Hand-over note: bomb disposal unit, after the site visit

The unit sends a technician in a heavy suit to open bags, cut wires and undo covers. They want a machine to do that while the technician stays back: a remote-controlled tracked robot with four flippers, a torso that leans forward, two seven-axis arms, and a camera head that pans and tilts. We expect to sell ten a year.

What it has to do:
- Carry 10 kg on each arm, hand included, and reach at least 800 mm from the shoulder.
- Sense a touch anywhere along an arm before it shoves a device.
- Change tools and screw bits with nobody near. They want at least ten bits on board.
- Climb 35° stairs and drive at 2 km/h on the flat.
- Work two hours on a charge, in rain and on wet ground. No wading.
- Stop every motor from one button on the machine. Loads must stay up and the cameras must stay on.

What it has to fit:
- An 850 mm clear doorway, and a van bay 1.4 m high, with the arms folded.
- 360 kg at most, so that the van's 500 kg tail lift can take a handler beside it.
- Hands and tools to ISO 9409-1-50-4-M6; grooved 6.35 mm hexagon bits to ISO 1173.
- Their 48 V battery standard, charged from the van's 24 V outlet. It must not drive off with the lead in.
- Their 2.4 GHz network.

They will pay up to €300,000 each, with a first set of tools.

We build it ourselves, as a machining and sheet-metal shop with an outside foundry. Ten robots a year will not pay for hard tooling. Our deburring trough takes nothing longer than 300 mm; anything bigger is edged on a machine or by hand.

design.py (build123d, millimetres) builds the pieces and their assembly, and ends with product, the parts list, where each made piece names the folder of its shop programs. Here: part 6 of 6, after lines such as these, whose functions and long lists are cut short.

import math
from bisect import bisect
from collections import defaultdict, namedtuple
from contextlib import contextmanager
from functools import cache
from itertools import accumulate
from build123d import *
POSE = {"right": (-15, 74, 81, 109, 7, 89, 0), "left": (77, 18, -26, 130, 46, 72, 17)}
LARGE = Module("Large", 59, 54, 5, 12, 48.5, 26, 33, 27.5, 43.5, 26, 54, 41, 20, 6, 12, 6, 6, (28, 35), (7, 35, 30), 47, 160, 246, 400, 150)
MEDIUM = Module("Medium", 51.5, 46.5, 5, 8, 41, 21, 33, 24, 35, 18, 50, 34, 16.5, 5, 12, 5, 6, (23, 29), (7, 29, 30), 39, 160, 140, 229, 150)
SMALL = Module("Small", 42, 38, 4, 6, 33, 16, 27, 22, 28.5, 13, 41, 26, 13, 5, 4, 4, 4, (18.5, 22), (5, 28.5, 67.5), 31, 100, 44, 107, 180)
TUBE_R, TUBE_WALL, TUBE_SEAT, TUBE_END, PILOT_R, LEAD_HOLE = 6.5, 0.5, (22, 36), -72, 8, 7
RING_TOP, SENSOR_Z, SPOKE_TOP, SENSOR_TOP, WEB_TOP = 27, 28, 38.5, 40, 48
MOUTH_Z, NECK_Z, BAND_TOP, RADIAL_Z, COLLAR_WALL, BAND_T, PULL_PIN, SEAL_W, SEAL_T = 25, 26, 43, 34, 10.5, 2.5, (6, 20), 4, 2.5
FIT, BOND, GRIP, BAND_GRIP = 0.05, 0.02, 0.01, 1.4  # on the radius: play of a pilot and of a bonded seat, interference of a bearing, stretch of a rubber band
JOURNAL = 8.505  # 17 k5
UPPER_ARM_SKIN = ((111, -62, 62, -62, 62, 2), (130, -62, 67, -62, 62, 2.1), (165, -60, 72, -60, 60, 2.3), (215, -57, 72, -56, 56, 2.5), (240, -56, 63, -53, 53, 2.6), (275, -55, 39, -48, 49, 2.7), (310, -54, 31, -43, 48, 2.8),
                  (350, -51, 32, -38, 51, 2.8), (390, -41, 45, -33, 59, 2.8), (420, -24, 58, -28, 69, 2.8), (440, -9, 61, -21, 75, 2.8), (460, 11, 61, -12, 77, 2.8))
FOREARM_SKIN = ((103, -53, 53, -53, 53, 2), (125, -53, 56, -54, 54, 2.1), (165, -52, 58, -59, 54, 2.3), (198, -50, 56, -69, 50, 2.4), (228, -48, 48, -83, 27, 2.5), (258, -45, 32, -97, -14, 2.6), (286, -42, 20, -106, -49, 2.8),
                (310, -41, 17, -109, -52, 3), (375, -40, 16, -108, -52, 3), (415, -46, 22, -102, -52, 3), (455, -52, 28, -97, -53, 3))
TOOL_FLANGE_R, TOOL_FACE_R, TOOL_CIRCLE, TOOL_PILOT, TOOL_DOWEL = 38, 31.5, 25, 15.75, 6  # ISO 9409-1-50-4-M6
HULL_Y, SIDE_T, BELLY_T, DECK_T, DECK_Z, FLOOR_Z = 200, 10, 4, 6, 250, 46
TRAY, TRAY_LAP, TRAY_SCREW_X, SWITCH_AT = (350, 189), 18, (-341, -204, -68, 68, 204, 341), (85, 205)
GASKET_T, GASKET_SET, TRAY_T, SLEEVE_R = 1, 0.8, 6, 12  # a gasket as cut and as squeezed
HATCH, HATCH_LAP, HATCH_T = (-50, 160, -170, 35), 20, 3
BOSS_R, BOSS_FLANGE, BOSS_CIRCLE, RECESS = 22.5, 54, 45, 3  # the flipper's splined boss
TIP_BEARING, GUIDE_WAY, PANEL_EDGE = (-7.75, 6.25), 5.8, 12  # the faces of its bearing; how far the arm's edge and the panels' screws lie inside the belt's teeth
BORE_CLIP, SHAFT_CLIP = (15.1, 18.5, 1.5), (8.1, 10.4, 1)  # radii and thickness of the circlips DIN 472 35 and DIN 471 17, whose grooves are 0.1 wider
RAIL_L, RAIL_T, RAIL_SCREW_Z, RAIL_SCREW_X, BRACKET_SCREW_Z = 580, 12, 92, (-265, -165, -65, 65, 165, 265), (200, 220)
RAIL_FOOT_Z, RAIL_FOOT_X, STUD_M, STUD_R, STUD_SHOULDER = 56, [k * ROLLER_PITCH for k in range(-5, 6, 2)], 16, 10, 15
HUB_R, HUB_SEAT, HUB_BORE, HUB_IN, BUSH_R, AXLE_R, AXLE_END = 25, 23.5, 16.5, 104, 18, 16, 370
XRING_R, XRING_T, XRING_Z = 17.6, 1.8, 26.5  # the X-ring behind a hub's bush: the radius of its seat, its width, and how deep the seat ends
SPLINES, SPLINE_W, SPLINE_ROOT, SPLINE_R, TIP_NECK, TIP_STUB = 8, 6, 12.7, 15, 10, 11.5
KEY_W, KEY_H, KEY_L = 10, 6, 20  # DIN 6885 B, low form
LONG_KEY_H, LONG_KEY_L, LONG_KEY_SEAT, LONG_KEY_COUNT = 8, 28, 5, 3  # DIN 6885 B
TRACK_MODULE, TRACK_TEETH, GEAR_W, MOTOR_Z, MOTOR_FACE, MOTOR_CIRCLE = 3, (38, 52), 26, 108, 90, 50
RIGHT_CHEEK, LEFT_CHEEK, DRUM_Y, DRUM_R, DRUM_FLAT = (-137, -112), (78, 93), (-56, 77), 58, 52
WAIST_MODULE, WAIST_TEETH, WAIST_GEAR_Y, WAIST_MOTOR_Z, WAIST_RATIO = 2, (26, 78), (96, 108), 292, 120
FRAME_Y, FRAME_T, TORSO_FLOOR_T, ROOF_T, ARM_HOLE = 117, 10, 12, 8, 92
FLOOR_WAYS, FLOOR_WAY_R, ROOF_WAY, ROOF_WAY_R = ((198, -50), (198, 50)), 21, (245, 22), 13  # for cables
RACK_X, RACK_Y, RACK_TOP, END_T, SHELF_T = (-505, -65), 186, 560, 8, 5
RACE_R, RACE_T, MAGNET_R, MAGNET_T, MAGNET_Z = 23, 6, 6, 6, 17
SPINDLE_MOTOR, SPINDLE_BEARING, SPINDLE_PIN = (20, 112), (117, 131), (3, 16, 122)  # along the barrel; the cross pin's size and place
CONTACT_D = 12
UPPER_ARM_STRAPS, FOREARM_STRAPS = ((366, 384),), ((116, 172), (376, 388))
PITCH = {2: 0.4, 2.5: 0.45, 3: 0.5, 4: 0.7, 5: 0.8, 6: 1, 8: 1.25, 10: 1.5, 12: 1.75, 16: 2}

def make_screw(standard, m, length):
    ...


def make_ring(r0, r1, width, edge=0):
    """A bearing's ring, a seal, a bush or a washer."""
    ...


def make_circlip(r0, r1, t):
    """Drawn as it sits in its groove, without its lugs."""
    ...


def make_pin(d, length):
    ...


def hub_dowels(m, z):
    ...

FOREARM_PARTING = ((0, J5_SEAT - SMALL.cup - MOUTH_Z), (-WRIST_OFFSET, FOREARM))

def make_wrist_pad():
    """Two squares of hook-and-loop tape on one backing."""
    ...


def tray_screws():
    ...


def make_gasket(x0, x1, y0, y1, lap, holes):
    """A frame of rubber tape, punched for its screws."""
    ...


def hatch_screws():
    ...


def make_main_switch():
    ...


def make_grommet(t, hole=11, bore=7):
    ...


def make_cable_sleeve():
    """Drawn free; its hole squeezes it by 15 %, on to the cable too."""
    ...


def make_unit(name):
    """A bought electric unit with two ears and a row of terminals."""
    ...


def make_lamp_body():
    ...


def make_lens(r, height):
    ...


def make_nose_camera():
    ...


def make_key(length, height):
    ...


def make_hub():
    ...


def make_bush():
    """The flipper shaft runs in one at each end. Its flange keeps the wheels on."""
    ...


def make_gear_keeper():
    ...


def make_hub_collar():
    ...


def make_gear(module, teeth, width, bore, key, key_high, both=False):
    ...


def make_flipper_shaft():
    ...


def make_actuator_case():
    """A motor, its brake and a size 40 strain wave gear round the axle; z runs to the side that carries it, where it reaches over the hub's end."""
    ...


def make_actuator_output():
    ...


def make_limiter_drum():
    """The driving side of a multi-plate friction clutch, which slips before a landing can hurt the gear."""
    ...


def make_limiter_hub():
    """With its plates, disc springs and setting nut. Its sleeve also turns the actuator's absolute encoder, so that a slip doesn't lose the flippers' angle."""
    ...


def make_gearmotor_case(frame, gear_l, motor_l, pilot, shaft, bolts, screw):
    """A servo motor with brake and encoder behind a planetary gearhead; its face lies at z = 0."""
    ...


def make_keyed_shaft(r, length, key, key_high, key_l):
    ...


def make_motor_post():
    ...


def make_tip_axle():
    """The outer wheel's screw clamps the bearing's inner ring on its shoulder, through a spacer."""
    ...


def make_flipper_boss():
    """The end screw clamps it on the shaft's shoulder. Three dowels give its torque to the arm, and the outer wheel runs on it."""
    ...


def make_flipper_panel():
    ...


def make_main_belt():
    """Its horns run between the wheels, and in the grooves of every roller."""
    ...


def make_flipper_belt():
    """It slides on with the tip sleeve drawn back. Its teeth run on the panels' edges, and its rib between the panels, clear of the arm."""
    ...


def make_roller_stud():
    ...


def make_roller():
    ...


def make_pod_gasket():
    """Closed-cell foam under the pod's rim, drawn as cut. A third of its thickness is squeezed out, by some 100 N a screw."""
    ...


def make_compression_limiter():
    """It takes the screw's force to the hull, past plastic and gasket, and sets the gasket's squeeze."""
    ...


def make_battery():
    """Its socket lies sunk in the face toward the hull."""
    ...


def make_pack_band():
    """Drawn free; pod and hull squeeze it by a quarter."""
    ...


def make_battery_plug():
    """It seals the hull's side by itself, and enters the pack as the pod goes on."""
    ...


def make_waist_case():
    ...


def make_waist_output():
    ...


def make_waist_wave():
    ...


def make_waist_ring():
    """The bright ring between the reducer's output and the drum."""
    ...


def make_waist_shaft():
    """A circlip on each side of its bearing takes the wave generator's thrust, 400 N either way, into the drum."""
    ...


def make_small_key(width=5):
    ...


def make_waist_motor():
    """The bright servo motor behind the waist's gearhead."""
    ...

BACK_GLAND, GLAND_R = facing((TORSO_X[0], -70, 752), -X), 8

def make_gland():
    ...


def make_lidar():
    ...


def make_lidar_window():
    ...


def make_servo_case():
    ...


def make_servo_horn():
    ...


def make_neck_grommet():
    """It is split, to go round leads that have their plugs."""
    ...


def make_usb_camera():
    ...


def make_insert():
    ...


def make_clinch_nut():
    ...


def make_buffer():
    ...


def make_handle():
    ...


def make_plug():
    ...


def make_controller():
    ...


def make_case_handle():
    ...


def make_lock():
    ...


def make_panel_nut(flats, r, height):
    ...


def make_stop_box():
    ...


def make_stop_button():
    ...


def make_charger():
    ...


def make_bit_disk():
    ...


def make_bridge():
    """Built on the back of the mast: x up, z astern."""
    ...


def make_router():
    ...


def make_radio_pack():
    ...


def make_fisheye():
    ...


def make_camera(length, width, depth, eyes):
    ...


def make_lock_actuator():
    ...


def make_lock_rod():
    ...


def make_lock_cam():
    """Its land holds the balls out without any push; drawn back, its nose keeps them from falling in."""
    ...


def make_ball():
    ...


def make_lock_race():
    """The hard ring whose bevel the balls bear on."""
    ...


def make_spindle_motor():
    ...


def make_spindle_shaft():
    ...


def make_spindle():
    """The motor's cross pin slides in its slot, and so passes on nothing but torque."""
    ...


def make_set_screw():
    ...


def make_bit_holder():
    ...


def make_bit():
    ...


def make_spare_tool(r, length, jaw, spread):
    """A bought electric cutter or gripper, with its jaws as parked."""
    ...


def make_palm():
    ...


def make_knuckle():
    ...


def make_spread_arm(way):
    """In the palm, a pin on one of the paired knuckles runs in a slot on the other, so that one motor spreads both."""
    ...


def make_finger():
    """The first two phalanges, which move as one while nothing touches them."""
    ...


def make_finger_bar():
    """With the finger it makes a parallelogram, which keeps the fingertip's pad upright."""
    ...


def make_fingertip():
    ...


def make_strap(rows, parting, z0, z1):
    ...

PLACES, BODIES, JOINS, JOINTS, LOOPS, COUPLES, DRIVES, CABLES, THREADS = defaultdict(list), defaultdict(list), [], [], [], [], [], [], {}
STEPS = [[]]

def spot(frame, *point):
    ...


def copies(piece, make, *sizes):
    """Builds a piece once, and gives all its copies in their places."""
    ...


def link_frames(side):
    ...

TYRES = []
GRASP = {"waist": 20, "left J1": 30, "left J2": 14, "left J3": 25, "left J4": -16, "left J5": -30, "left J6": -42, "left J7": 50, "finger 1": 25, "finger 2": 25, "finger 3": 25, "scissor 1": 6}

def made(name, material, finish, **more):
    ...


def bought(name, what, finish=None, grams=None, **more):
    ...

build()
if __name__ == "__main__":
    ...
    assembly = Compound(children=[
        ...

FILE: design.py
        *copies("Motor post", make_motor_post),  # Motor post
        *copies("Waist ring", make_waist_ring),  # Waist ring
        *copies("Flipper panel", make_flipper_panel),  # Flipper panel
        *copies("Bit disk", make_bit_disk),  # Bit disk
        *copies("Hub", make_hub),  # Hub
        *copies("Hub collar", make_hub_collar),  # Hub collar
        *copies("Gear keeper", make_gear_keeper),  # Gear keeper
        *copies("Flipper shaft", make_flipper_shaft),  # Flipper shaft
        *copies("Flipper boss", make_flipper_boss),  # Flipper boss
        *copies("Tip axle", make_tip_axle),  # Tip axle
        *copies("Tip spacer", make_ring, JOURNAL + FIT, 10.5, TIP_NECK - TIP_BEARING[1]),  # Tip spacer
        *copies("Spindle", make_spindle),  # Spindle
        *copies("Waist shaft", make_waist_shaft),  # Waist shaft
        *copies("Lock cam", make_lock_cam),  # Lock cam
        *copies("Lock race", make_lock_race),  # Lock race
        *copies("Track gear", make_gear, TRACK_MODULE, TRACK_TEETH[1], GEAR_W, HUB_SEAT, KEY_W, KEY_H / 2, True),  # Track gear
        *copies("Track pinion", make_gear, TRACK_MODULE, TRACK_TEETH[0], GEAR_W, 11 + BOND, 6, 2.5),  # Track pinion
        *copies("Waist gear", make_gear, WAIST_MODULE, WAIST_TEETH[1], 12, 7.5 + BOND, 5, 2),  # Waist gear
        *copies("Waist pinion", make_gear, WAIST_MODULE, WAIST_TEETH[0], 12, 7 + BOND, 5, 2),  # Waist pinion
        *copies("Main belt", make_main_belt),  # Main belt
        *copies("Flipper belt", make_flipper_belt),  # Flipper belt
        *copies("Roller stud", make_roller_stud),  # Roller stud
        *copies("Roller", make_roller),  # Roller
        *copies("Bearing 6010 inner ring", make_ring, 25, 29.5, 16),  # Bearing 6010 inner ring
        *copies("Bearing 6010 outer ring", make_ring, 29.75, 40, 16, 0.5),  # Bearing 6010 outer ring
        *copies("Bearing 6814 inner ring", make_ring, 35, 38, 10),  # Bearing 6814 inner ring
        *copies("Bearing 6814 outer ring", make_ring, 38.25, 45, 10, 0.5),  # Bearing 6814 outer ring
        *copies("Bearing 6809 inner ring", make_ring, BOSS_R, 24.5, 7),  # Bearing 6809 inner ring
        *copies("Bearing 6809 outer ring", make_ring, 24.75, 29, 7, 0.3),  # Bearing 6809 outer ring
        *copies("Bearing 6003 inner ring", make_ring, 8.5, 11.4, 10),  # Bearing 6003 inner ring
        *copies("Bearing 6003 outer ring", make_ring, 11.65, 17.5, 10, 0.3),  # Bearing 6003 outer ring
        *copies("Bearing 3003 inner ring", make_ring, 8.5, 11.4, 14),  # Bearing 3003 inner ring
        *copies("Bearing 3003 outer ring", make_ring, 11.65, 17.5, 14, 0.3),  # Bearing 3003 outer ring
        *copies("Axle bush", make_bush),  # Axle bush
        *copies("Axle X-ring", make_ring, AXLE_R + 0.02, XRING_R, XRING_T),  # Axle X-ring
        *copies("Gear shim", make_ring, HUB_R + 0.05, 29, 2),  # Gear shim
        *copies("Bore circlip", make_circlip, *BORE_CLIP),  # Bore circlip
        *copies("Shaft circlip", make_circlip, *SHAFT_CLIP),  # Shaft circlip
        *copies("Key", make_key, KEY_L, KEY_H),  # Key
        *copies("Long key", make_key, LONG_KEY_L, LONG_KEY_H),  # Long key
        *copies("Small key", make_small_key),  # Small key
        *copies("Flipper motor", make_actuator_case),  # Flipper motor
        *copies("Flipper motor output", make_actuator_output),  # Flipper motor output
        *copies("Limiter drum", make_limiter_drum),  # Limiter drum
        *copies("Limiter hub", make_limiter_hub),  # Limiter hub
        *copies("Track motor", make_gearmotor_case, 90, 100, 150, 30, 11, MOTOR_CIRCLE, 6),  # Track motor
        *copies("Track motor shaft", make_keyed_shaft, 11, HUB_IN + GEAR_W - MOTOR_FACE, 6, 2.5, 24),  # Track motor shaft
        *copies("Waist gearhead", make_gearmotor_case, 60, 56, 16, 20, 7, 35, 5),  # Waist gearhead
        *copies("Waist motor", make_waist_motor),  # Waist motor
        *copies("Waist motor shaft", make_keyed_shaft, 7, WAIST_GEAR_Y[1] - LEFT_CHEEK[0], 5, 2, 10),  # Waist motor shaft
        *copies("Waist reducer case", make_waist_case),  # Waist reducer case
        *copies("Waist reducer output", make_waist_output),  # Waist reducer output
        *copies("Waist wave generator", make_waist_wave),  # Waist wave generator
        *copies("Battery", make_battery),  # Battery
        *copies("Pack band", make_pack_band),  # Pack band
        *copies("Battery plug", make_battery_plug),  # Battery plug
        *copies("Plug nut", make_panel_nut, 30, SLEEVE_R, 5),  # Plug nut
        *copies("Compression limiter", make_compression_limiter),  # Compression limiter
        *copies("Servo driver", make_unit, "Servo driver"),  # Servo driver
        *copies("Power distributor", make_unit, "Power distributor"),  # Power distributor
        *copies("Fuse holder", make_unit, "Fuse holder"),  # Fuse holder
        *copies("24 V converter", make_unit, "24 V converter"),  # 24 V converter
        *copies("12 V converter", make_unit, "12 V converter"),  # 12 V converter
        *copies("Drive converter", make_unit, "Drive converter"),  # Drive converter
        *copies("Terminal block", make_unit, "Terminal block"),  # Terminal block
        *copies("Fuse block", make_unit, "Fuse block"),  # Fuse block
        *copies("Charge fuse", make_unit, "Charge fuse"),  # Charge fuse
        *copies("Computer", make_unit, "Computer"),  # Computer
        *copies("Network switch", make_unit, "Network switch"),  # Network switch
        *copies("Chassis controller", make_unit, "Chassis controller"),  # Chassis controller
        *copies("Junction box", make_unit, "Junction box"),  # Junction box
        *copies("Tool controller", make_unit, "Tool controller"),  # Tool controller
        *copies("Lamp", make_lamp_body),  # Lamp
        *copies("Lamp lens", make_lens, 14, 6),  # Lamp lens
        *copies("Main switch", make_main_switch),  # Main switch
        *copies("Cable sleeve", make_cable_sleeve),  # Cable sleeve
        *copies("Cable bush", make_ring, 4, SLEEVE_R - FIT, END_T, 0.5),  # Cable bush
        *copies("Tray gasket", make_gasket, -TRAY[0], TRAY[0], -TRAY[1], TRAY[1], TRAY_LAP, tray_screws()),  # Tray gasket
        *copies("Hatch gasket", make_gasket, *HATCH, HATCH_LAP, hatch_screws()),  # Hatch gasket
        *copies("Pod gasket", make_pod_gasket),  # Pod gasket
        *copies("Clinch nut", make_clinch_nut),  # Clinch nut
        *copies("Floor grommet", make_grommet, TORSO_FLOOR_T, FLOOR_WAY_R, 18),  # Floor grommet
        *copies("Roof grommet", make_grommet, ROOF_T, ROOF_WAY_R, 10.5),  # Roof grommet
        *copies("Arm grommet", make_grommet, FRAME_T, ARM_HOLE, ARM_HOLE - 3),  # Arm grommet
        *copies("Nose camera", make_nose_camera),  # Nose camera
        *copies("Case handle", make_case_handle),  # Case handle
        *copies("Shelf grommet", make_grommet, SHELF_T),  # Shelf grommet
        *copies("Deck grommet", make_grommet, DECK_T, 11, 6),  # Deck grommet
        *copies("Small deck grommet", make_grommet, DECK_T, 11, 4),  # Small deck grommet
        *copies("Camera grommet", make_grommet, DECK_T, 11, 2.5),  # Camera grommet
        *copies("Neck grommet", make_neck_grommet),  # Neck grommet
        *copies("Cable gland", make_gland),  # Cable gland
        *copies("Gland nut", make_panel_nut, 19, GLAND_R, 3),  # Gland nut
        *copies("Lidar", make_lidar),  # Lidar
        *copies("Lidar window", make_lidar_window),  # Lidar window
        *copies("Servo", make_servo_case),  # Servo
        *copies("Servo horn", make_servo_horn),  # Servo horn
        *copies("USB camera", make_usb_camera),  # USB camera
        *copies("Insert", make_insert),  # Insert
        *copies("Tilt pin", make_pin, 8, 18),  # Tilt pin
        *copies("Seat pin", make_pin, 4, 30),  # Seat pin
        *copies("Locating pin", make_pin, TOOL_DOWEL, 16),  # Locating pin
        *copies("Magnet", make_ring, 0, MAGNET_R, MAGNET_T),  # Magnet
        *copies("Small magnet", make_ring, 0, 2, 4),  # Small magnet
        *copies("Arm controller", make_controller),  # Arm controller
        *copies("Handle", make_handle),  # Handle
        *copies("Buffer", make_buffer),  # Buffer
        *copies("Charge plug", make_plug),  # Charge plug
        *copies("Charger", make_charger),  # Charger
        *copies("Lock", make_lock),  # Lock
        *copies("Lock nut", make_panel_nut, 22, 9.5, 4),  # Lock nut
        *copies("Stop box", make_stop_box),  # Stop box
        *copies("Stop button", make_stop_button),  # Stop button
        *copies("Net bridge", make_bridge),  # Net bridge
        *copies("Radio", make_router),  # Radio
        *copies("Radio pack", make_radio_pack),  # Radio pack
        *copies("Fisheye camera", make_fisheye),  # Fisheye camera
        *copies("Depth camera", make_camera, 90, 25, 25, (-30, 0, 30)),  # Depth camera
        *copies("Stereo camera", make_camera, 125, 30, 22, (-31.5, 31.5)),  # Stereo camera
        *copies("Lock actuator", make_lock_actuator),  # Lock actuator
        *copies("Lock rod", make_lock_rod),  # Lock rod
        *copies("Lock ball", make_ball),  # Lock ball
        *copies("Spring contacts", make_pin, CONTACT_D, 14),  # Spring contacts
        *copies("Contact pads", make_pin, CONTACT_D, 4),  # Contact pads
        *copies("Spindle motor", make_spindle_motor),  # Spindle motor
        *copies("Spindle shaft", make_spindle_shaft),  # Spindle shaft
        *copies("Cross pin", make_pin, *SPINDLE_PIN[:2]),  # Cross pin
        *copies("Set screw", make_set_screw),  # Set screw
        *copies("Bit holder", make_bit_holder),  # Bit holder
        *copies("Bit", make_bit),  # Bit
        *copies("Cutter", make_spare_tool, 27, 58, 78, 3),  # Cutter
        *copies("Pincer", make_spare_tool, 31, 62, 88, 22),  # Pincer
        *copies("Palm", make_palm),  # Palm
        *copies("Knuckle", make_knuckle),  # Knuckle
        *copies("Finger", make_finger),  # Finger
        *copies("Finger bar", make_finger_bar),  # Finger bar
        *copies("Fingertip", make_fingertip),  # Fingertip
        *copies("Spread lever", make_spread_arm, 1),  # Spread lever
        *copies("Spread fork", make_spread_arm, -1),  # Spread fork
        *copies("Upper arm strap", make_strap, UPPER_ARM_SKIN, None, *UPPER_ARM_STRAPS[0]),  # Upper arm strap
        *copies("Forearm strap", make_strap, FOREARM_SKIN, FOREARM_PARTING, *FOREARM_STRAPS[0]),  # Forearm strap
        *copies("Wrist strap", make_strap, FOREARM_SKIN, FOREARM_PARTING, *FOREARM_STRAPS[1]),  # Wrist strap
        *copies("Wrist pad", make_wrist_pad),  # Wrist pad
        *copies("Button screw M3x10", make_screw, "ISO7380", 3, 10),  # Button screw M3x10
        *copies("Button screw M3x16", make_screw, "ISO7380", 3, 16),  # Button screw M3x16
        *copies("Button screw M3x8", make_screw, "ISO7380", 3, 8),  # Button screw M3x8
        *copies("Button screw M4x10", make_screw, "ISO7380", 4, 10),  # Button screw M4x10
        *copies("Button screw M4x12", make_screw, "ISO7380", 4, 12),  # Button screw M4x12
        *copies("Button screw M4x8", make_screw, "ISO7380", 4, 8),  # Button screw M4x8
        *copies("Button screw M5x12", make_screw, "ISO7380", 5, 12),  # Button screw M5x12
        *copies("Button screw M5x16", make_screw, "ISO7380", 5, 16),  # Button screw M5x16
        *copies("Button screw M6x16", make_screw, "ISO7380", 6, 16),  # Button screw M6x16
        *copies("Button screw M6x20", make_screw, "ISO7380", 6, 20),  # Button screw M6x20
        *copies("Cap screw M10x110", make_screw, "ISO4762", 10, 110),  # Cap screw M10x110
        *copies("Cap screw M10x25", make_screw, "ISO4762", 10, 25),  # Cap screw M10x25
        *copies("Cap screw M2.5x16", make_screw, "ISO4762", 2.5, 16),  # Cap screw M2.5x16
        *copies("Cap screw M3x12", make_screw, "ISO4762", 3, 12),  # Cap screw M3x12
        *copies("Cap screw M3x20", make_screw, "ISO4762", 3, 20),  # Cap screw M3x20
        *copies("Cap screw M4x10", make_screw, "ISO4762", 4, 10),  # Cap screw M4x10
        *copies("Cap screw M4x12", make_screw, "ISO4762", 4, 12),  # Cap screw M4x12
        *copies("Cap screw M4x16", make_screw, "ISO4762", 4, 16),  # Cap screw M4x16
        *copies("Cap screw M4x25", make_screw, "ISO4762", 4, 25),  # Cap screw M4x25
        *copies("Cap screw M4x40", make_screw, "ISO4762", 4, 40),  # Cap screw M4x40
        *copies("Cap screw M5x16", make_screw, "ISO4762", 5, 16),  # Cap screw M5x16
        *copies("Cap screw M5x20", make_screw, "ISO4762", 5, 20),  # Cap screw M5x20
        *copies("Cap screw M5x25", make_screw, "ISO4762", 5, 25),  # Cap screw M5x25
        *copies("Cap screw M5x30", make_screw, "ISO4762", 5, 30),  # Cap screw M5x30
        *copies("Cap screw M6x10", make_screw, "ISO4762", 6, 10),  # Cap screw M6x10
        *copies("Cap screw M6x16", make_screw, "ISO4762", 6, 16),  # Cap screw M6x16
        *copies("Cap screw M6x20", make_screw, "ISO4762", 6, 20),  # Cap screw M6x20
        *copies("Cap screw M6x30", make_screw, "ISO4762", 6, 30),  # Cap screw M6x30
        *copies("Cap screw M8x110", make_screw, "ISO4762", 8, 110),  # Cap screw M8x110
        *copies("Cap screw M8x16", make_screw, "ISO4762", 8, 16),  # Cap screw M8x16
        *copies("Cap screw M8x20", make_screw, "ISO4762", 8, 20),  # Cap screw M8x20
        *copies("Cap screw M8x25", make_screw, "ISO4762", 8, 25),  # Cap screw M8x25
        *copies("Cap screw M8x80", make_screw, "ISO4762", 8, 80),  # Cap screw M8x80
        *copies("Countersunk screw M10x25", make_screw, "ISO10642", 10, 25),  # Countersunk screw M10x25
        *copies("Countersunk screw M3x10", make_screw, "ISO10642", 3, 10),  # Countersunk screw M3x10
        *copies("Countersunk screw M3x12", make_screw, "ISO10642", 3, 12),  # Countersunk screw M3x12
        *copies("Countersunk screw M4x12", make_screw, "ISO10642", 4, 12),  # Countersunk screw M4x12
        *copies("Countersunk screw M4x16", make_screw, "ISO10642", 4, 16),  # Countersunk screw M4x16
        *copies("Countersunk screw M5x16", make_screw, "ISO10642", 5, 16),  # Countersunk screw M5x16
        *copies("Countersunk screw M5x20", make_screw, "ISO10642", 5, 20),  # Countersunk screw M5x20
        *copies("Countersunk screw M5x25", make_screw, "ISO10642", 5, 25),  # Countersunk screw M5x25
        *copies("Countersunk screw M6x16", make_screw, "ISO10642", 6, 16),  # Countersunk screw M6x16
        *copies("Countersunk screw M6x20", make_screw, "ISO10642", 6, 20),  # Countersunk screw M6x20
        *copies("Countersunk screw M6x25", make_screw, "ISO10642", 6, 25),  # Countersunk screw M6x25
        *copies("Countersunk screw M8x25", make_screw, "ISO10642", 8, 25),  # Countersunk screw M8x25
    ])

    product = {
        "name": "Tracked dual-arm bomb disposal robot",
        "yearly": 10,
        "pieces": dict([
            made("Shoulder", "aluminium A356", "#c9cbcf paint"),
            made("Turret", "aluminium A356", "#c9cbcf paint"),
            made("Upper arm", "aluminium A356", "#c9cbcf paint"),
            made("Elbow", "aluminium A356", "#c9cbcf paint"),
            made("Forearm", "aluminium A356", "#c9cbcf paint"),
            made("Wrist", "aluminium A356", "#c9cbcf paint"),
            made("Arm base", "aluminium 6061-T6", "#c9cbcf paint"),
            made("Tool flange", "aluminium 7075-T6", "aluminium"),
            made("Upper arm cover", "PA12", "#39404e paint"),
            made("Forearm cover", "PA12", "#39404e paint"),
            made("Wrist trim", "PA12", "#39404e paint"),
            made("Wrist hood", "PA12", "#c9cbcf paint"),
            made("Motor shaft", "alloy steel 42CrMo4", "steel"),
            made("Cable tube", "stainless steel 304", "steel"),
            made("Board carrier", "aluminium 6061-T6", "aluminium"),
            made("Driver board", "FR4", "green plastic"),
            made("Large motor housing", "aluminium 6061-T6", "aluminium"),
            made("Large end plate", "aluminium 6061-T6", "aluminium"),
            made("Large torque sensor", "aluminium 7075-T6", "aluminium"),
            made("Large cap", "PA12", "#c9cbcf paint"),
            made("Large cap ring", "PA12", "#1d1e21 paint"),
            made("Large cap gasket", "foam", "black rubber"),
            bought("Large circular spline", "strain wave reducer size 32, 160:1, hollow cup set with crossed-roller bearing", "steel", 1000),
            bought("Large flexspline", "strain wave reducer size 32, 160:1, hollow cup set with crossed-roller bearing", "steel", 560),
            bought("Large wave generator", "strain wave reducer size 32, 160:1, hollow cup set with crossed-roller bearing", "steel", 220),
            bought("Large stator", "frameless motor 85 x 33, 2 N m 48 V 19 A, 0.105 N m/A", "copper", 580),
            bought("Large rotor", "frameless motor 85 x 33, 2 N m 48 V 19 A, 0.105 N m/A", "blackened steel", 150),
            bought("Large brake", "spring-applied brake 3 N m, 48 V 6 W", "blackened steel", 300),
            bought("Large brake disc", "spring-applied brake 3 N m, 48 V 6 W", "steel", 25),
            bought("Large dowel", "ISO2338 6x12"),
            bought("Large gauge ring", "strain gauge bridge on a foil ring, 1000 ohm, large", "#c98a2b plastic", 1.5),
            bought("Large face seal", "axial lip seal 119 x 126 x 3.5", "black rubber", 3, material="rubber NBR"),
            made("Medium motor housing", "aluminium 6061-T6", "aluminium"),
            made("Medium end plate", "aluminium 6061-T6", "aluminium"),
            made("Medium torque sensor", "aluminium 7075-T6", "aluminium"),
            made("Medium cap", "PA12", "#c9cbcf paint"),
            made("Medium cap ring", "PA12", "#1d1e21 paint"),
            made("Medium cap gasket", "foam", "black rubber"),
            bought("Medium circular spline", "strain wave reducer size 25, 160:1, hollow cup set with crossed-roller bearing", "steel", 640),
            bought("Medium flexspline", "strain wave reducer size 25, 160:1, hollow cup set with crossed-roller bearing", "steel", 330),
            bought("Medium wave generator", "strain wave reducer size 25, 160:1, hollow cup set with crossed-roller bearing", "steel", 130),
            bought("Medium stator", "frameless motor 70 x 33, 1.2 N m 48 V 11.5 A, 0.105 N m/A", "copper", 400),
            bought("Medium rotor", "frameless motor 70 x 33, 1.2 N m 48 V 11.5 A, 0.105 N m/A", "blackened steel", 100),
            bought("Medium brake", "spring-applied brake 1.5 N m, 48 V 6 W", "blackened steel", 220),
            bought("Medium brake disc", "spring-applied brake 1.5 N m, 48 V 6 W", "steel", 25),
            bought("Medium dowel", "ISO2338 5x12"),
            bought("Medium gauge ring", "strain gauge bridge on a foil ring, 1000 ohm, medium", "#c98a2b plastic", 1),
            bought("Medium face seal", "axial lip seal 104 x 111 x 3.5", "black rubber", 3, material="rubber NBR"),
            made("Small motor housing", "aluminium 6061-T6", "aluminium"),
            made("Small end plate", "aluminium 6061-T6", "aluminium"),
            made("Small torque sensor", "aluminium 7075-T6", "aluminium"),
            made("Small cap", "PA12", "#c9cbcf paint"),
            made("Small cap ring", "PA12", "#1d1e21 paint"),
            made("Small cap gasket", "foam", "black rubber"),
            bought("Small circular spline", "strain wave reducer size 20, 100:1, hollow cup set with crossed-roller bearing", "steel", 340),
            bought("Small flexspline", "strain wave reducer size 20, 100:1, hollow cup set with crossed-roller bearing", "steel", 170),
            bought("Small wave generator", "strain wave reducer size 20, 100:1, hollow cup set with crossed-roller bearing", "steel", 60),
            bought("Small stator", "frameless motor 54 x 27, 0.58 N m 48 V 5.5 A, 0.105 N m/A", "copper", 190),
            bought("Small rotor", "frameless motor 54 x 27, 0.58 N m 48 V 5.5 A, 0.105 N m/A", "blackened steel", 45),
            bought("Small brake", "spring-applied brake 0.8 N m, 48 V 6 W", "blackened steel", 130),
            bought("Small brake disc", "spring-applied brake 0.8 N m, 48 V 6 W", "steel", 25),
            bought("Small dowel", "ISO2338 4x12"),
            bought("Small gauge ring", "strain gauge bridge on a foil ring, 1000 ohm, small", "#c98a2b plastic", 0.3),
            bought("Small face seal", "axial lip seal 85 x 92 x 3.5", "black rubber", 2, material="rubber NBR"),
            bought("Rim seal", "wiper seal 82 x 89 x 4", "black rubber", 3, material="rubber NBR"),
            bought("Motor encoder ring", "magnetic encoder ring 34 x 20, 20 poles, on a steel cup", "blackened steel", 14),
            bought("Output encoder ring", "magnetic encoder ring 25 x 13, two poles, absolute", "blackened steel", 7),
            bought("Lead sleeve", "nylon grommet sleeve 5.4 x 7 x 10", "white plastic", 0.2, material="PA6"),
            bought("Cable guide", "nylon cable bush 12 x 16 x 10", "white plastic", 1, material="PA6"),
            bought("Tube bush", "nylon plain bush 13 x 16 x 4", "white plastic", 0.4, material="PA6"),
            bought("Gap pad", "thermal gap pad 11 x 6 x 1.2, 5 W/m K, self-adhesive", "#8fa3b8 rubber", 0.3, material="silicone rubber"),
            bought("Preload spring", "disc spring for ball bearings 31.7 x 20.4 x 0.35, 1.1 high", "blackened steel", 1.3, material="spring steel", flexible=True),
            bought("Pull dowel", "dowel pin with extraction thread ISO 8735 6 x 20", "steel", 3.7),
            bought("Base dowel", "ISO2338 8x32"),
            bought("Boss dowel", "ISO2338 8x14"),
            bought("Drum dowel", "ISO2338 6x20"),
            bought("Flange dowel", "ISO2338 6x20"),
            made("Pilot ring", "aluminium 6061-T6", "aluminium"),
            bought("Shaft seal", "radial shaft seal 20 x 28 x 4", "black rubber", 3, material="rubber NBR"),
            bought("Bearing 6804 inner ring", "BEARING 6804"),
            bought("Bearing 6804 outer ring", "BEARING 6804"),
            made("J1 seal band", "rubber EPDM", "#2a2c31 rubber"),
            made("J3 seal band", "rubber EPDM", "#2a2c31 rubber"),
            made("J5 seal band", "rubber EPDM", "#2a2c31 rubber"),
            made("J7 seal band", "rubber EPDM", "#2a2c31 rubber"),
            made("Right hull side", "aluminium 6061-T6", "#1d1e21 paint"),
            made("Left hull side", "aluminium 6061-T6", "#1d1e21 paint"),
            made("Tray", "aluminium 6061-T6", "#1d1e21 paint"),
            made("Cross member", "aluminium 6061-T6", "aluminium"),
            made("Belly", "aluminium 5052-H32", "#1d1e21 paint"),
            made("Deck", "aluminium 6061-T6", "#1d1e21 paint"),
            made("Deck bar", "aluminium 6061-T6", "aluminium"),
            made("Hatch", "aluminium 5052-H32", "#1d1e21 paint"),
            made("Cartridge", "aluminium 6061-T6", "#1d1e21 paint"),
            made("Motor bracket", "aluminium 6061-T6", "#1d1e21 paint"),
            made("Track wheel", "aluminium 6061-T6", "#1d1e21 paint"),
            made("Idler wheel", "aluminium 6061-T6", "#1d1e21 paint"),
            made("Tip wheel", "aluminium 6061-T6", "#1d1e21 paint"),
            made("Hub cap", "aluminium 6061-T6", "#1d1e21 paint"),
            made("Flipper arm", "aluminium 7075-T6", "#1d1e21 paint"),
            made("Tip sleeve", "aluminium 7075-T6", "#1d1e21 paint"),
            made("Roller rail", "aluminium 6061-T6", "#1d1e21 paint"),
            made("Roller guard", "aluminium 5052-H32", "#1d1e21 paint"),
            made("Guard frame", "aluminium 5052-H32", "#1d1e21 paint"),
            made("Guard rib", "aluminium 5052-H32", "#1d1e21 paint"),
            made("Carrier bracket", "aluminium 6061-T6", "#1d1e21 paint"),
            made("Long spacer", "aluminium 6061-T6", "#1d1e21 paint"),
            made("Short spacer", "aluminium 6061-T6", "#1d1e21 paint"),
            made("Battery pod", "PA12", "#1d1e21 paint"),
            made("Pod gasket", "foam", "black rubber"),
            made("Plinth", "aluminium 6061-T6", "#1d1e21 paint"),
            made("Right cheek", "aluminium 6061-T6", "#1d1e21 paint"),
            made("Left cheek", "aluminium 6061-T6", "#1d1e21 paint"),
            made("Cheek cover", "PA12", "#1d1e21 paint"),
            made("Gear cover", "PA12", "#1d1e21 paint"),
            made("Gusset", "aluminium 6061-T6", "#1d1e21 paint"),
            made("Waist drum", "aluminium 6061-T6", "#1d1e21 paint"),
            made("Saddle", "aluminium 6061-T6", "#1d1e21 paint"),
            made("Torso floor", "aluminium 6061-T6", "#1d1e21 paint"),
            made("Torso roof", "aluminium 6061-T6", "#1d1e21 paint"),
            made("Chest panel", "aluminium 5052-H32", "#1d1e21 paint"),
            made("Apron panel", "aluminium 5052-H32", "#1d1e21 paint"),
            made("Back panel", "aluminium 5052-H32", "#1d1e21 paint"),
            made("Neck", "PA12", "#1d1e21 paint"),
            made("Yoke", "PA12", "#1d1e21 paint"),
            made("Head", "PA12", "#1d1e21 paint"),
            made("Head lid", "PA12", "#1d1e21 paint"),
            made("Rack front", "aluminium 6061-T6", "#1d1e21 paint"),
            made("Rack back", "aluminium 6061-T6", "#1d1e21 paint"),
            made("Right rack side", "aluminium 5052-H32", "#1d1e21 paint"),
            made("Right rack panel", "aluminium 5052-H32", "#1d1e21 paint"),
            made("Seam strip", "aluminium 6061-T6", "aluminium"),
            made("Left rack side", "aluminium 5052-H32", "#1d1e21 paint"),
            made("Door", "aluminium 5052-H32", "#1d1e21 paint"),
            made("Shelf", "aluminium 6061-T6", "#1d1e21 paint"),
            made("Side rail", "aluminium 6061-T6", "#1d1e21 paint"),
            made("Rear case", "aluminium 5052-H32", "#1d1e21 paint"),
            made("Case bar", "aluminium 6061-T6", "aluminium"),
            made("Switch case", "aluminium 5052-H32", "#1d1e21 paint"),
            made("Front case", "aluminium 5052-H32", "#1d1e21 paint"),
            made("Rear case end", "aluminium 6061-T6", "#1d1e21 paint"),
            made("Front case end", "aluminium 6061-T6", "#1d1e21 paint"),
            made("Mast", "aluminium 6061-T6", "#1d1e21 paint"),
            made("Upper fisheye arm", "PA12", "#1d1e21 paint"),
            made("Lower fisheye arm", "PA12", "#1d1e21 paint"),
            made("Depth camera plate", "aluminium 6061-T6", "#1d1e21 paint"),
            made("Stereo camera plate", "aluminium 6061-T6", "#1d1e21 paint"),
            made("Changer body", "aluminium 7075-T6", "#1d1e21 paint"),
            made("Driver barrel", "aluminium 6061-T6", "#1d1e21 paint"),
            made("Tool adapter", "aluminium 6061-T6", "#1d1e21 paint"),
            made("Tool seat", "aluminium 6061-T6", "#a3262e paint"),
            made("Bit cup", "aluminium 6061-T6", "#a3262e paint"),
            made("Tool plate", "aluminium 6061-T6", "#a3262e paint"),
            made("Driver nose", "aluminium 6061-T6", "#a3262e paint"),
            made("Spine", "aluminium 6061-T6", "aluminium"),
            made("Torso side", "aluminium 6061-T6", "aluminium"),
            made("Gripper coupling", "aluminium 6061-T6", "aluminium"),
            made("Actuator mount", "aluminium 6061-T6", "aluminium"),
            made("Motor post", "aluminium 6061-T6", "aluminium"),
            made("Waist ring", "aluminium 7075-T6", "aluminium"),
            made("Flipper panel", "acetal (POM)", "#222326 plastic"),
            made("Bit disk", "acetal (POM)", "#1d1e21 plastic"),
            made("Hub", "steel C45", "blackened steel"),
            made("Hub collar", "steel C45", "blackened steel"),
            made("Gear keeper", "aluminium 6061-T6", "aluminium"),
            made("Flipper shaft", "alloy steel 42CrMo4", "blackened steel"),
            made("Flipper boss", "alloy steel 42CrMo4", "blackened steel"),
            made("Tip axle", "steel C45", "blackened steel"),
            made("Tip spacer", "steel C45", "blackened steel"),
            made("Spindle", "steel C45", "steel"),
            made("Waist shaft", "alloy steel 42CrMo4", "steel"),
            made("Lock cam", "alloy steel 42CrMo4", "steel"),
            made("Lock race", "alloy steel 42CrMo4", "steel"),
            made("Track gear", "alloy steel 42CrMo4", "blackened steel"),
            made("Track pinion", "alloy steel 42CrMo4", "blackened steel"),
            made("Waist gear", "alloy steel 42CrMo4", "blackened steel"),

            made("Waist pinion", "alloy steel 42CrMo4", "blackened steel"),
            bought("Main belt", "rubber track T20, cords 1.5 over the land, 100 wide, 121 teeth, two rows of guide horns", "#252527 rubber", 4300, material="rubber NR"),
            bought("Flipper belt", "rubber track T20, cords 1.5 over the land, 58 wide, 70 teeth, one row of guide horns", "#252527 rubber", 1400, material="rubber NR"),
            bought("Roller stud", "stud track roller 44 x 90 with two guide grooves and sealed bearings, M16", "zinc steel", 260, threads=[{"male": True, "d": STUD_M, "pitch": PITCH[STUD_M], "from": [0, 0, 0], "to": [0, 0, 0.3 - RAIL_T]}]),
            bought("Roller", "stud track roller 44 x 90 with two guide grooves and sealed bearings, M16", "#1d1e21 plastic", 160),
            bought("Bearing 6010 inner ring", "ball bearing 6010-2RS, 50 x 80 x 16", "steel", 90),
            bought("Bearing 6010 outer ring", "ball bearing 6010-2RS, 50 x 80 x 16", "steel", 170),
            bought("Bearing 6814 inner ring", "ball bearing 6814-2RS, 70 x 90 x 10", "steel", 50),
            bought("Bearing 6814 outer ring", "ball bearing 6814-2RS, 70 x 90 x 10", "steel", 90),
            bought("Bearing 6809 inner ring", "ball bearing 6809-2RS, 45 x 58 x 7", "steel", 15),
            bought("Bearing 6809 outer ring", "ball bearing 6809-2RS, 45 x 58 x 7", "steel", 25),
            bought("Bearing 6003 inner ring", "BEARING 6003"),
            bought("Bearing 6003 outer ring", "BEARING 6003"),
            bought("Bearing 3003 inner ring", "double-row ball bearing 3003-2RS, 17 x 35 x 14", "steel", 19),
            bought("Bearing 3003 outer ring", "double-row ball bearing 3003-2RS, 17 x 35 x 14", "steel", 38),
            bought("Axle bush", "flanged plain bush 32 x 36 x 24, with three fixing holes", "bronze", 75, material="phosphor bronze"),
            bought("Axle X-ring", "X-ring 33.05 x 1.78", "black rubber", 0.3, material="rubber NBR"),
            bought("Gear shim", "shim ring 50 x 58 x 2", "steel", 10),
            bought("Bore circlip", "internal circlip DIN 472 35 x 1.5", "blackened steel", 3.5, material="spring steel", flexible=True),
            bought("Shaft circlip", "external circlip DIN 471 17 x 1", "blackened steel", 0.8, material="spring steel", flexible=True),
            bought("Key", "parallel key DIN 6885 B 10 x 6 x 20", "steel", 9),
            bought("Long key", "parallel key DIN 6885 B 10 x 8 x 28", "steel", 18),
            bought("Small key", "parallel key DIN 6885 A 5 x 5 x 10", "steel", 1.5),
            bought("Flipper motor", "strain wave gear motor size 40, 160:1, 48 V 750 W brushless, hollow output flange, brake and absolute encoder", "#55585e paint", 8200),
            bought("Flipper motor output", "strain wave gear motor size 40, 160:1, 48 V 750 W brushless, hollow output flange, brake and absolute encoder", "steel", 1500),
            bought("Limiter drum", "multi-plate friction torque limiter, set to 840 N m, keyed bore 32", "blackened steel", 1100),
            bought("Limiter hub", "multi-plate friction torque limiter, set to 840 N m, keyed bore 32", "steel", 1500),
            bought("Track motor", "planetary gear motor 90, 40:1, 48 V 1000 W brushless, brake and encoder", "#55585e paint", 6300),
            bought("Track motor shaft", "planetary gear motor 90, 40:1, 48 V 1000 W brushless, brake and encoder", "steel", 200),
            bought("Waist gearhead", "planetary gear motor 60, 3:1, 48 V 400 W servo, brake and absolute encoder", "#1d1e21 plastic", 900),
            bought("Waist motor", "planetary gear motor 60, 3:1, 48 V 400 W servo, brake and absolute encoder", "aluminium", 1600),
            bought("Waist motor shaft", "planetary gear motor 60, 3:1, 48 V 400 W servo, brake and absolute encoder", "steel", 60),
            bought("Waist reducer case", "strain wave reducer size 40, 120:1, sealed, with crossed-roller bearing", "steel", 3450),
            bought("Waist reducer output", "strain wave reducer size 40, 120:1, sealed, with crossed-roller bearing", "steel", 1400),
            bought("Waist wave generator", "strain wave reducer size 40, 120:1, sealed, with crossed-roller bearing", "steel", 180),
            bought("Battery", "lithium battery pack 48 V 20 Ah with BMS, thermistor, fuse and blind-mate socket", "#24508f plastic", 5200),
            bought("Pack band", "self-adhesive closed-cell foam tape 20 x 4, 0.4 m", "black rubber", 5, material="foam"),
            bought("Battery plug", "blind-mate bulkhead plug M24 x 1.5, two poles, 80 A, IP67", "#1d1e21 plastic", 45, threads=[{"male": True, "d": 2 * SLEEVE_R, "pitch": 1.5, "from": [0, 0, 0], "to": [0, 0, -SIDE_T - 8]}]),
            bought("Plug nut", "lock nut M24 x 1.5", "nickel", 12, threads=[{"male": False, "d": 2 * SLEEVE_R, "pitch": 1.5, "from": [0, 0, 0], "to": [0, 0, 5]}]),
            bought("Compression limiter", "flanged compression limiter for M5, 5.5 x 8 x 7, flange 11 x 1", "zinc steel", 2),
            bought("Servo driver", "two-channel brushless servo driver 48 V 2 x 50 A with brake outputs", "#1d1e21 plastic", 520),
            bought("Power distributor", "power distribution unit 48 V 200 A: minus bar, contactor with precharge and 24 V coil, five switched fuses (50, 50, 40, 20 and 10 A) and two unswitched 20 A fuses", "#1d1e21 plastic", 900),
            bought("Fuse holder", "fuse holder with 125 A fuse", "#1d1e21 plastic", 110),
            bought("24 V converter", "DC converter 48 V to 24 V 20 A", "#1d1e21 plastic", 650),
            bought("12 V converter", "DC converter 48 V to 12 V 15 A", "#1d1e21 plastic", 290),
            bought("Drive converter", "DC converter 48 V to 24 V 6 A and 12 V 8 A", "#1d1e21 plastic", 420),
            bought("Terminal block", "terminal block, 16 ways, 20 A", "#9a9b9e plastic", 110),
            bought("Fuse block", "blade fuse block, four rails and a return bar, ten fuses of 2 to 7.5 A", "#1d1e21 plastic", 150),
            bought("Charge fuse", "two-pole fuse holder with 15 A 80 V fuse", "#1d1e21 plastic", 35),
            bought("Computer", "fanless industrial computer 24 V 90 W, IP67, two USB 3 host controllers, three USB 2 and two Ethernet ports", "#1d1e21 plastic", 2300),
            bought("Network switch", "8-port Ethernet switch 24 V 8 W, IP67, one port with 24 V out", "#1d1e21 plastic", 520),
            bought("Chassis controller", "vehicle controller with safety relay, Ethernet, CAN and RS-485, 24 V 5 W, IP67", "#1d1e21 plastic", 380),
            bought("Junction box", "USB 3 hub with an Ethernet port and through terminals for 24 V and 12 V, 8 A, IP67", "#1d1e21 plastic", 120),
            bought("Tool controller", "tool motor controller 24 V 5 A with encoder input, IP67", "#1d1e21 plastic", 80),
            bought("Lamp", "LED lamp 44 mm, 24 V 3 W", "#d9cf8a plastic", 40),
            bought("Lamp lens", "LED lamp 44 mm, 24 V 3 W", "clear", 4),
            bought("Main switch", "battery main switch 48 V 200 A, panel mount", "#1d1e21 plastic", 220),
            bought("Cable sleeve", "IP67 sealing sleeve 24 x 8 for an 8 mm cable", "black rubber", 4, material="rubber EPDM"),
            bought("Cable bush", "rubber cable bush 8 x 24 x 8", "black rubber", 4, material="rubber EPDM"),
            bought("Tray gasket", "self-adhesive rubber gasket tape 18 x 1, 2.1 m", "black rubber", 45, material="rubber EPDM"),
            bought("Hatch gasket", "self-adhesive rubber gasket tape 20 x 1, 0.8 m", "black rubber", 18, material="rubber EPDM"),
            bought("Clinch nut", "CLINCH M3"),
            bought("Floor grommet", "rubber grommet 42 x 36 for 12 mm", "black rubber", 9, material="rubber EPDM"),
            bought("Roof grommet", "rubber grommet 26 x 21 for 8 mm", "black rubber", 4, material="rubber EPDM"),
            bought("Arm grommet", "rubber grommet strip for 10 mm, 580 long", "black rubber", 30, material="rubber EPDM"),
            bought("Nose camera", "USB panel camera 18 mm, 5 V 1 W", "#1d1e21 plastic", 15),
            bought("Case handle", "pull handle 96 mm, M4", "#1d1e21 plastic", 45),
            bought("Shelf grommet", "rubber grommet 22 x 14 for 5 mm", "black rubber", 3, material="rubber EPDM"),
            bought("Deck grommet", "IP67 sealing grommet 22 for a 12 mm cable", "black rubber", 3, material="rubber EPDM"),
            bought("Small deck grommet", "IP67 sealing grommet 22 for an 8 mm cable", "black rubber", 4, material="rubber EPDM"),
            bought("Camera grommet", "IP67 sealing grommet 22 for a 5 mm cable", "black rubber", 4, material="rubber EPDM"),
            bought("Neck grommet", "IP65 split grommet 14 for a 6 and a 3 mm cable", "black rubber", 1, material="rubber EPDM"),
            bought("Cable gland", "cable gland M16 x 1.5, nickel-plated brass", "nickel", 22, threads=[{"male": True, "d": 2 * GLAND_R, "pitch": 1.5, "from": [0, 0, 0], "to": [0, 0, -8]}]),
            bought("Gland nut", "lock nut M16 x 1.5", "nickel", 3, threads=[{"male": False, "d": 2 * GLAND_R, "pitch": 1.5, "from": [0, 0, 0], "to": [0, 0, 3]}]),
            bought("Lidar", "solid-state LiDAR 12 V 8 W", "aluminium", 500),
            bought("Lidar window", "solid-state LiDAR 12 V 8 W", "#3d4a1c plastic", 10),
            bought("Servo", "bus servo 12 V, 8 N m stall, absolute encoder", "#1d1e21 plastic", 240),
            bought("Servo horn", "bus servo 12 V, 8 N m stall, absolute encoder", "aluminium", 15),
            bought("USB camera", "USB camera module 38 x 38, 5 V 1 W", "#1d1e21 plastic", 25),
            bought("Insert", "INSERT M3x6"),
            bought("Tilt pin", "ISO2338 8x18"),
            bought("Seat pin", "ISO2338 4x30"),
            bought("Locating pin", "ISO2338 6x16"),
            bought("Magnet", "MAGNET 12x6"),
            bought("Small magnet", "MAGNET 4x4"),
            bought("Arm controller", "seven-axis arm controller 48 V 16 A, CAN FD master, brake chopper, safe torque off", "#3a3d42 paint", 8500),
            bought("Handle", "pull handle 40 mm, M3", "aluminium", 14),
            bought("Buffer", "nylon corner buffer 26 x 26 x 16 for M4", "#1d1e21 plastic", 11, material="PA6"),
            bought("Charge plug", "battery connector 50 A, two poles and a pilot loop", "#9a9b9e plastic", 40),
            bought("Charger", "DC-DC battery charger, 18 to 36 V in, 54.6 V 10 A out, IP67, reverse blocking, pilot contact", "#1d1e21 plastic", 2000),
            bought("Lock", "panel lock 19 mm", "#1d1e21 plastic", 30, threads=[{"male": True, "d": 19, "pitch": 1, "from": [0, 0, 0], "to": [0, 0, -14]}]),
            bought("Lock nut", "panel nut M19 x 1", "zinc steel", 4, threads=[{"male": False, "d": 19, "pitch": 1, "from": [0, 0, 0], "to": [0, 0, 4]}]),
            bought("Stop box", "emergency stop button 40 mm, two NC contacts 24 V 6 A, in its box", "#e8b012 plastic", 110),
            bought("Stop button", "emergency stop button 40 mm, two NC contacts 24 V 6 A, in its box", "#c8303a plastic", 25),
            bought("Net bridge", "2.4 GHz network bridge, 24 V 6 W", "white plastic", 450),
            bought("Radio", "radio receiver with two aerials and its amplifier, 12 V 5 W", "white plastic", 320),
            bought("Radio pack", "radio receiver with two aerials and its amplifier, 12 V 5 W", "#1d1e21 plastic", 150),
            bought("Fisheye camera", "fisheye USB camera 5 V 1 W", "#1d1e21 plastic", 50),
            bought("Depth camera", "RealSense D435i depth camera, 5 V 3.5 W", "#55585e paint", 72),
            bought("Stereo camera", "ZED Mini stereo camera, 5 V 2 W", "#1d1e21 plastic", 63),
            bought("Lock actuator", "linear actuator 24 V 10 W, 5 mm stroke, self-locking", "steel", 120),
            bought("Lock rod", "linear actuator 24 V 10 W, 5 mm stroke, self-locking", "steel", 15),
            bought("Lock ball", "BALL 8"),
            bought("Spring contacts", "spring contact plug 12 mm, 8 poles, 3 A each", "brass", 7),
            bought("Contact pads", "contact pad socket 12 mm, 8 poles, 3 A each", "brass", 4),
            bought("Spindle motor", "planetary gear motor 36 mm, 24 V 40 W, 27:1, encoder, cross-drilled shaft", "steel", 420),
            bought("Spindle shaft", "planetary gear motor 36 mm, 24 V 40 W, 27:1, encoder, cross-drilled shaft", "steel", 15),
            bought("Cross pin", "ISO2338 3x16"),
            bought("Set screw", "ISO4026 M5x10"),
            bought("Bit holder", "bit holder 6.35 with magnet, 8 mm shank with a flat", "blackened steel", 16),
            bought("Bit", "screwdriver bit E 6.3 x 50, grooved", "blackened steel", 11),
            bought("Cutter", "electric wire cutter 24 V 30 W", "#1d1e21 plastic", 480),
            bought("Pincer", "electric two-jaw gripper 24 V 20 W", "#1d1e21 plastic", 560),
            bought("Palm", "Robotiq three-finger gripper with four servo motors, 24 V 36 W", "#2a2b2f paint", 1750),
            bought("Knuckle", "Robotiq three-finger gripper with four servo motors, 24 V 36 W", "#1d1e21 plastic", 20),
            bought("Finger", "Robotiq three-finger gripper with four servo motors, 24 V 36 W", "#1d1e21 plastic", 100),
            bought("Finger bar", "Robotiq three-finger gripper with four servo motors, 24 V 36 W", "#1d1e21 plastic", 25),
            bought("Fingertip", "Robotiq three-finger gripper with four servo motors, 24 V 36 W", "aluminium", 25),
            bought("Spread lever", "Robotiq three-finger gripper with four servo motors, 24 V 36 W", "steel", 7),
            bought("Spread fork", "Robotiq three-finger gripper with four servo motors, 24 V 36 W", "steel", 6),
            bought("Upper arm strap", "self-fusing cable tape, 18 wide", "#202124 rubber", 8, material="rubber EPDM"),
            bought("Forearm strap", "self-fusing cable tape, 56 wide", "#202124 rubber", 30, material="rubber EPDM"),
            bought("Wrist strap", "self-fusing cable tape, 12 wide", "#202124 rubber", 4, material="rubber EPDM"),
            bought("Wrist pad", "self-adhesive hook-and-loop pad 25 x 45", "#202124 rubber", 1, material="felt"),
            bought("Button screw M3x10", "ISO7380 M3x10"),
            bought("Button screw M3x16", "ISO7380 M3x16"),
            bought("Button screw M3x8", "ISO7380 M3x8"),
            bought("Button screw M4x10", "ISO7380 M4x10"),
            bought("Button screw M4x12", "ISO7380 M4x12"),
            bought("Button screw M4x8", "ISO7380 M4x8"),
            bought("Button screw M5x12", "ISO7380 M5x12"),
            bought("Button screw M5x16", "ISO7380 M5x16"),
            bought("Button screw M6x16", "ISO7380 M6x16"),
            bought("Button screw M6x20", "ISO7380 M6x20"),
            bought("Cap screw M10x110", "ISO4762 M10x110"),
            bought("Cap screw M10x25", "ISO4762 M10x25"),
            bought("Cap screw M2.5x16", "ISO4762 M2.5x16"),
            bought("Cap screw M3x12", "ISO4762 M3x12"),
            bought("Cap screw M3x20", "ISO4762 M3x20"),
            bought("Cap screw M4x10", "ISO4762 M4x10"),
            bought("Cap screw M4x12", "ISO4762 M4x12"),
            bought("Cap screw M4x16", "ISO4762 M4x16"),
            bought("Cap screw M4x25", "ISO4762 M4x25"),
            bought("Cap screw M4x40", "ISO4762 M4x40"),
            bought("Cap screw M5x16", "ISO4762 M5x16"),
            bought("Cap screw M5x20", "ISO4762 M5x20"),
            bought("Cap screw M5x25", "ISO4762 M5x25"),
            bought("Cap screw M5x30", "ISO4762 M5x30"),
            bought("Cap screw M6x10", "ISO4762 M6x10"),
            bought("Cap screw M6x16", "ISO4762 M6x16"),
            bought("Cap screw M6x20", "ISO4762 M6x20"),
            bought("Cap screw M6x30", "ISO4762 M6x30"),
            bought("Cap screw M8x110", "ISO4762 M8x110"),
            bought("Cap screw M8x16", "ISO4762 M8x16"),
            bought("Cap screw M8x20", "ISO4762 M8x20"),
            bought("Cap screw M8x25", "ISO4762 M8x25"),
            bought("Cap screw M8x80", "ISO4762 M8x80"),
            bought("Countersunk screw M10x25", "ISO10642 M10x25"),
            bought("Countersunk screw M3x10", "ISO10642 M3x10"),
            bought("Countersunk screw M3x12", "ISO10642 M3x12"),
            bought("Countersunk screw M4x12", "ISO10642 M4x12"),
            bought("Countersunk screw M4x16", "ISO10642 M4x16"),
            bought("Countersunk screw M5x16", "ISO10642 M5x16"),
            bought("Countersunk screw M5x20", "ISO10642 M5x20"),
            bought("Countersunk screw M5x25", "ISO10642 M5x25"),
            bought("Countersunk screw M6x16", "ISO10642 M6x16"),
            bought("Countersunk screw M6x20", "ISO10642 M6x20"),
            bought("Countersunk screw M6x25", "ISO10642 M6x25"),
            bought("Countersunk screw M8x25", "ISO10642 M8x25"),
        ]),
        "bodies": BODIES,
        "joins": JOINS,
        "joints": JOINTS,
        "loops": LOOPS,
        "couples": COUPLES,
        "drives": DRIVES,
        "rolls": {"along": [1, 0, 0], "wheels": TYRES},  # the belts bear on the floor, and these wheels on the belts
        "tools": [{"on": f"Tool flange-{k + 1}", "at": spot(link_frames(side)[7], 0, 0, 0), "payload_kg": 10} for k, side in enumerate(POSE)],
        # Rails
        #   48 V, 100 A peak: two packs -> 125 A fuse -> main switch -> power distributor, whose minus bar takes the packs' return; from there each cable has both poles
        #   48 V drives: the distributor's contactor -> 50 A for each track's servo driver, 20 A for the waist's, 40 A for the pair of arm controllers, 10 A for the drive converter
        #   24 V and 12 V drives, 6 and 8 A: drive converter -> fuse block (tool controller 5 A, gripper 3 A, head servos 5 A) -> terminal block -> control harness -> chassis controller
        #     -> tool controller, and by the torso trunk gripper and head servos
        #   24 V logic, 20 A: converter on an unswitched fuse -> fuse block -> 7.5 A and a lead of its own for the computer; 2 A and a lead of their own for the lamps;
        #     by the terminal block 2 A for switch and bridge (supply harness) and 2 A for the chassis controller (control harness)
        #   12 V sensors, 15 A: converter on an unswitched fuse -> fuse block -> terminal block -> control harness -> 2 A for the radio, and by the torso trunk 3 A for each junction box;
        #     from there 12 V to the LiDAR, and 5 V by USB
        #   charge: an outside DC supply -> charge plug -> charger -> 15 A fuse -> the packs' side of the main switch, which may be off; there is no mains on board
        # Pictures
        #   depth camera (USB 3) and LiDAR (Ethernet) -> right junction box; stereo camera (USB 3) and head cameras (USB 2) -> left junction box; each box -> a USB 3 lead of its own -> computer
        #   nose camera and both fisheye cameras -> a USB 2 lead each -> computer; computer -> switch -> bridge -> operator
        # Commands
        #   computer -> Ethernet -> chassis controller -> CAN in the control harness -> the three servo drivers in a row; CAN to the tool controller
        #   computer -> switch -> Ethernet -> both arm controllers -> CAN FD from board to board; the last board's second socket takes the terminating plug
        #   stop button: two NC contacts -> safety relay in the chassis controller -> contactor's coil and the drivers' enable, by the control harness.
        #     Every motor, the tools', the gripper's and the head's too, lies behind that contactor, and all brakes fall in; lock and fingers lock themselves
        #   charge plug: its pilot loop -> the same relay, which keeps the contactor open while the plug is in
        # Loads
        #   track motors (1000 W, 45 A peak), their brakes and encoders: channel 1 of the front and rear servo driver, one hybrid cable of 3 x 4 mm2 each
        #   flipper motors (750 W, 30 A peak), their brakes and encoders: channel 2 of the same drivers, one hybrid cable each
        #   waist motor (400 W, held to 10 A for the reducer's sake), brake and encoder: the middle servo driver, hybrid cable through the deck
        #   each arm joint's motor (to 19 A rated, 31 A for a second; 44 V at 4000 rpm): three half bridges on its driver board, three cores through the end plate;
        #     its brake: a switch on that board, by a lead round the rim; both encoder rings: read chips on that board; gauge ring: the board's amplifier, by a lead through the tube
        #   driver boards: 48 V, held to 16 A an arm by the controller's own fuse and limit, from board to board through the hollow joints
        #   screwdriver and tool lock: tool controller -> red lead -> right junction box -> the right hand's power lead -> changer and its eight spring contacts: two for each pole of the motor, four for its encoder
        #   gripper: left junction box -> the left hand's power lead; depth and stereo camera: junction boxes, by the USB leads beside these
        #   head servos: left junction box, in a row on one bus
        "cables": CABLES,
        "order": STEPS[0],
        "tolerances": {
            # Each pair is screwed together on the bench, has its dowel holes reamed as one, and is marked as a set.
            "together": [["Waist ring", "Waist drum"], ["Spine", "Arm base"], ["Left hull side", "Cross member"], ["Right hull side", "Cross member"], ["Flipper boss", "Flipper arm"],
                         ["Shoulder", "Large torque sensor"], ["Turret", "Medium torque sensor"], ["Elbow", "Small torque sensor"], ["Tool flange", "Small torque sensor"]],
            # A sensor fits any reducer of its size: the holes for that one's dowels are placed from the probed pilot bore.
            **{f"{m.name} torque sensor": {"datums": [[PILOT_R + 1.5, 0, SENSOR_Z], [PILOT_R + 0.02, 0, RADIAL_Z]],
                                           "features": [{"at": spot(at, 0, 0, 0), "size": "H7", "position": 0.03} for at in hub_dowels(m, RADIAL_Z)]} for m in (LARGE, MEDIUM, SMALL)},
        },
        "spec": {"grams": 280000, "volts": 48},
        "show": [
            {"move": {"roll": 400, "front flippers": -42, "rear flippers": 40, "head pan": 35, "right J3": -10, "right J4": -15}, "seconds": 1.4},
            {"move": {"front flippers": -85, "right J3": -100, "right J5": -25, "right J6": -25, "head pan": -25,
                      "left J1": 27, "left J2": -5, "left J3": 21, "left J4": -16, "left J5": -35, "left J6": -24, "left J7": 50}, "seconds": 1.5},
            {"move": {"waist": 20, "right J1": 14, "right J2": 3, "right J3": -143, "right J4": 14, "right J5": -36, "right J6": -41, "right J7": 40, "head pan": 0, "head tilt": 25}, "seconds": 1.1},
            {"move": {"right J1": 8, "right J2": 5, "right J3": -146, "right J4": 15, "right J5": -40, "right J6": -50, **GRASP}, "seconds": 0.9},
            {"move": {"screwdriver": 1080, "right J1": 7, "right J2": 6, "right J4": 16, "right J5": -41, "right J6": -52, **GRASP}, "seconds": 1.2, "steady": True},
        ],
    }
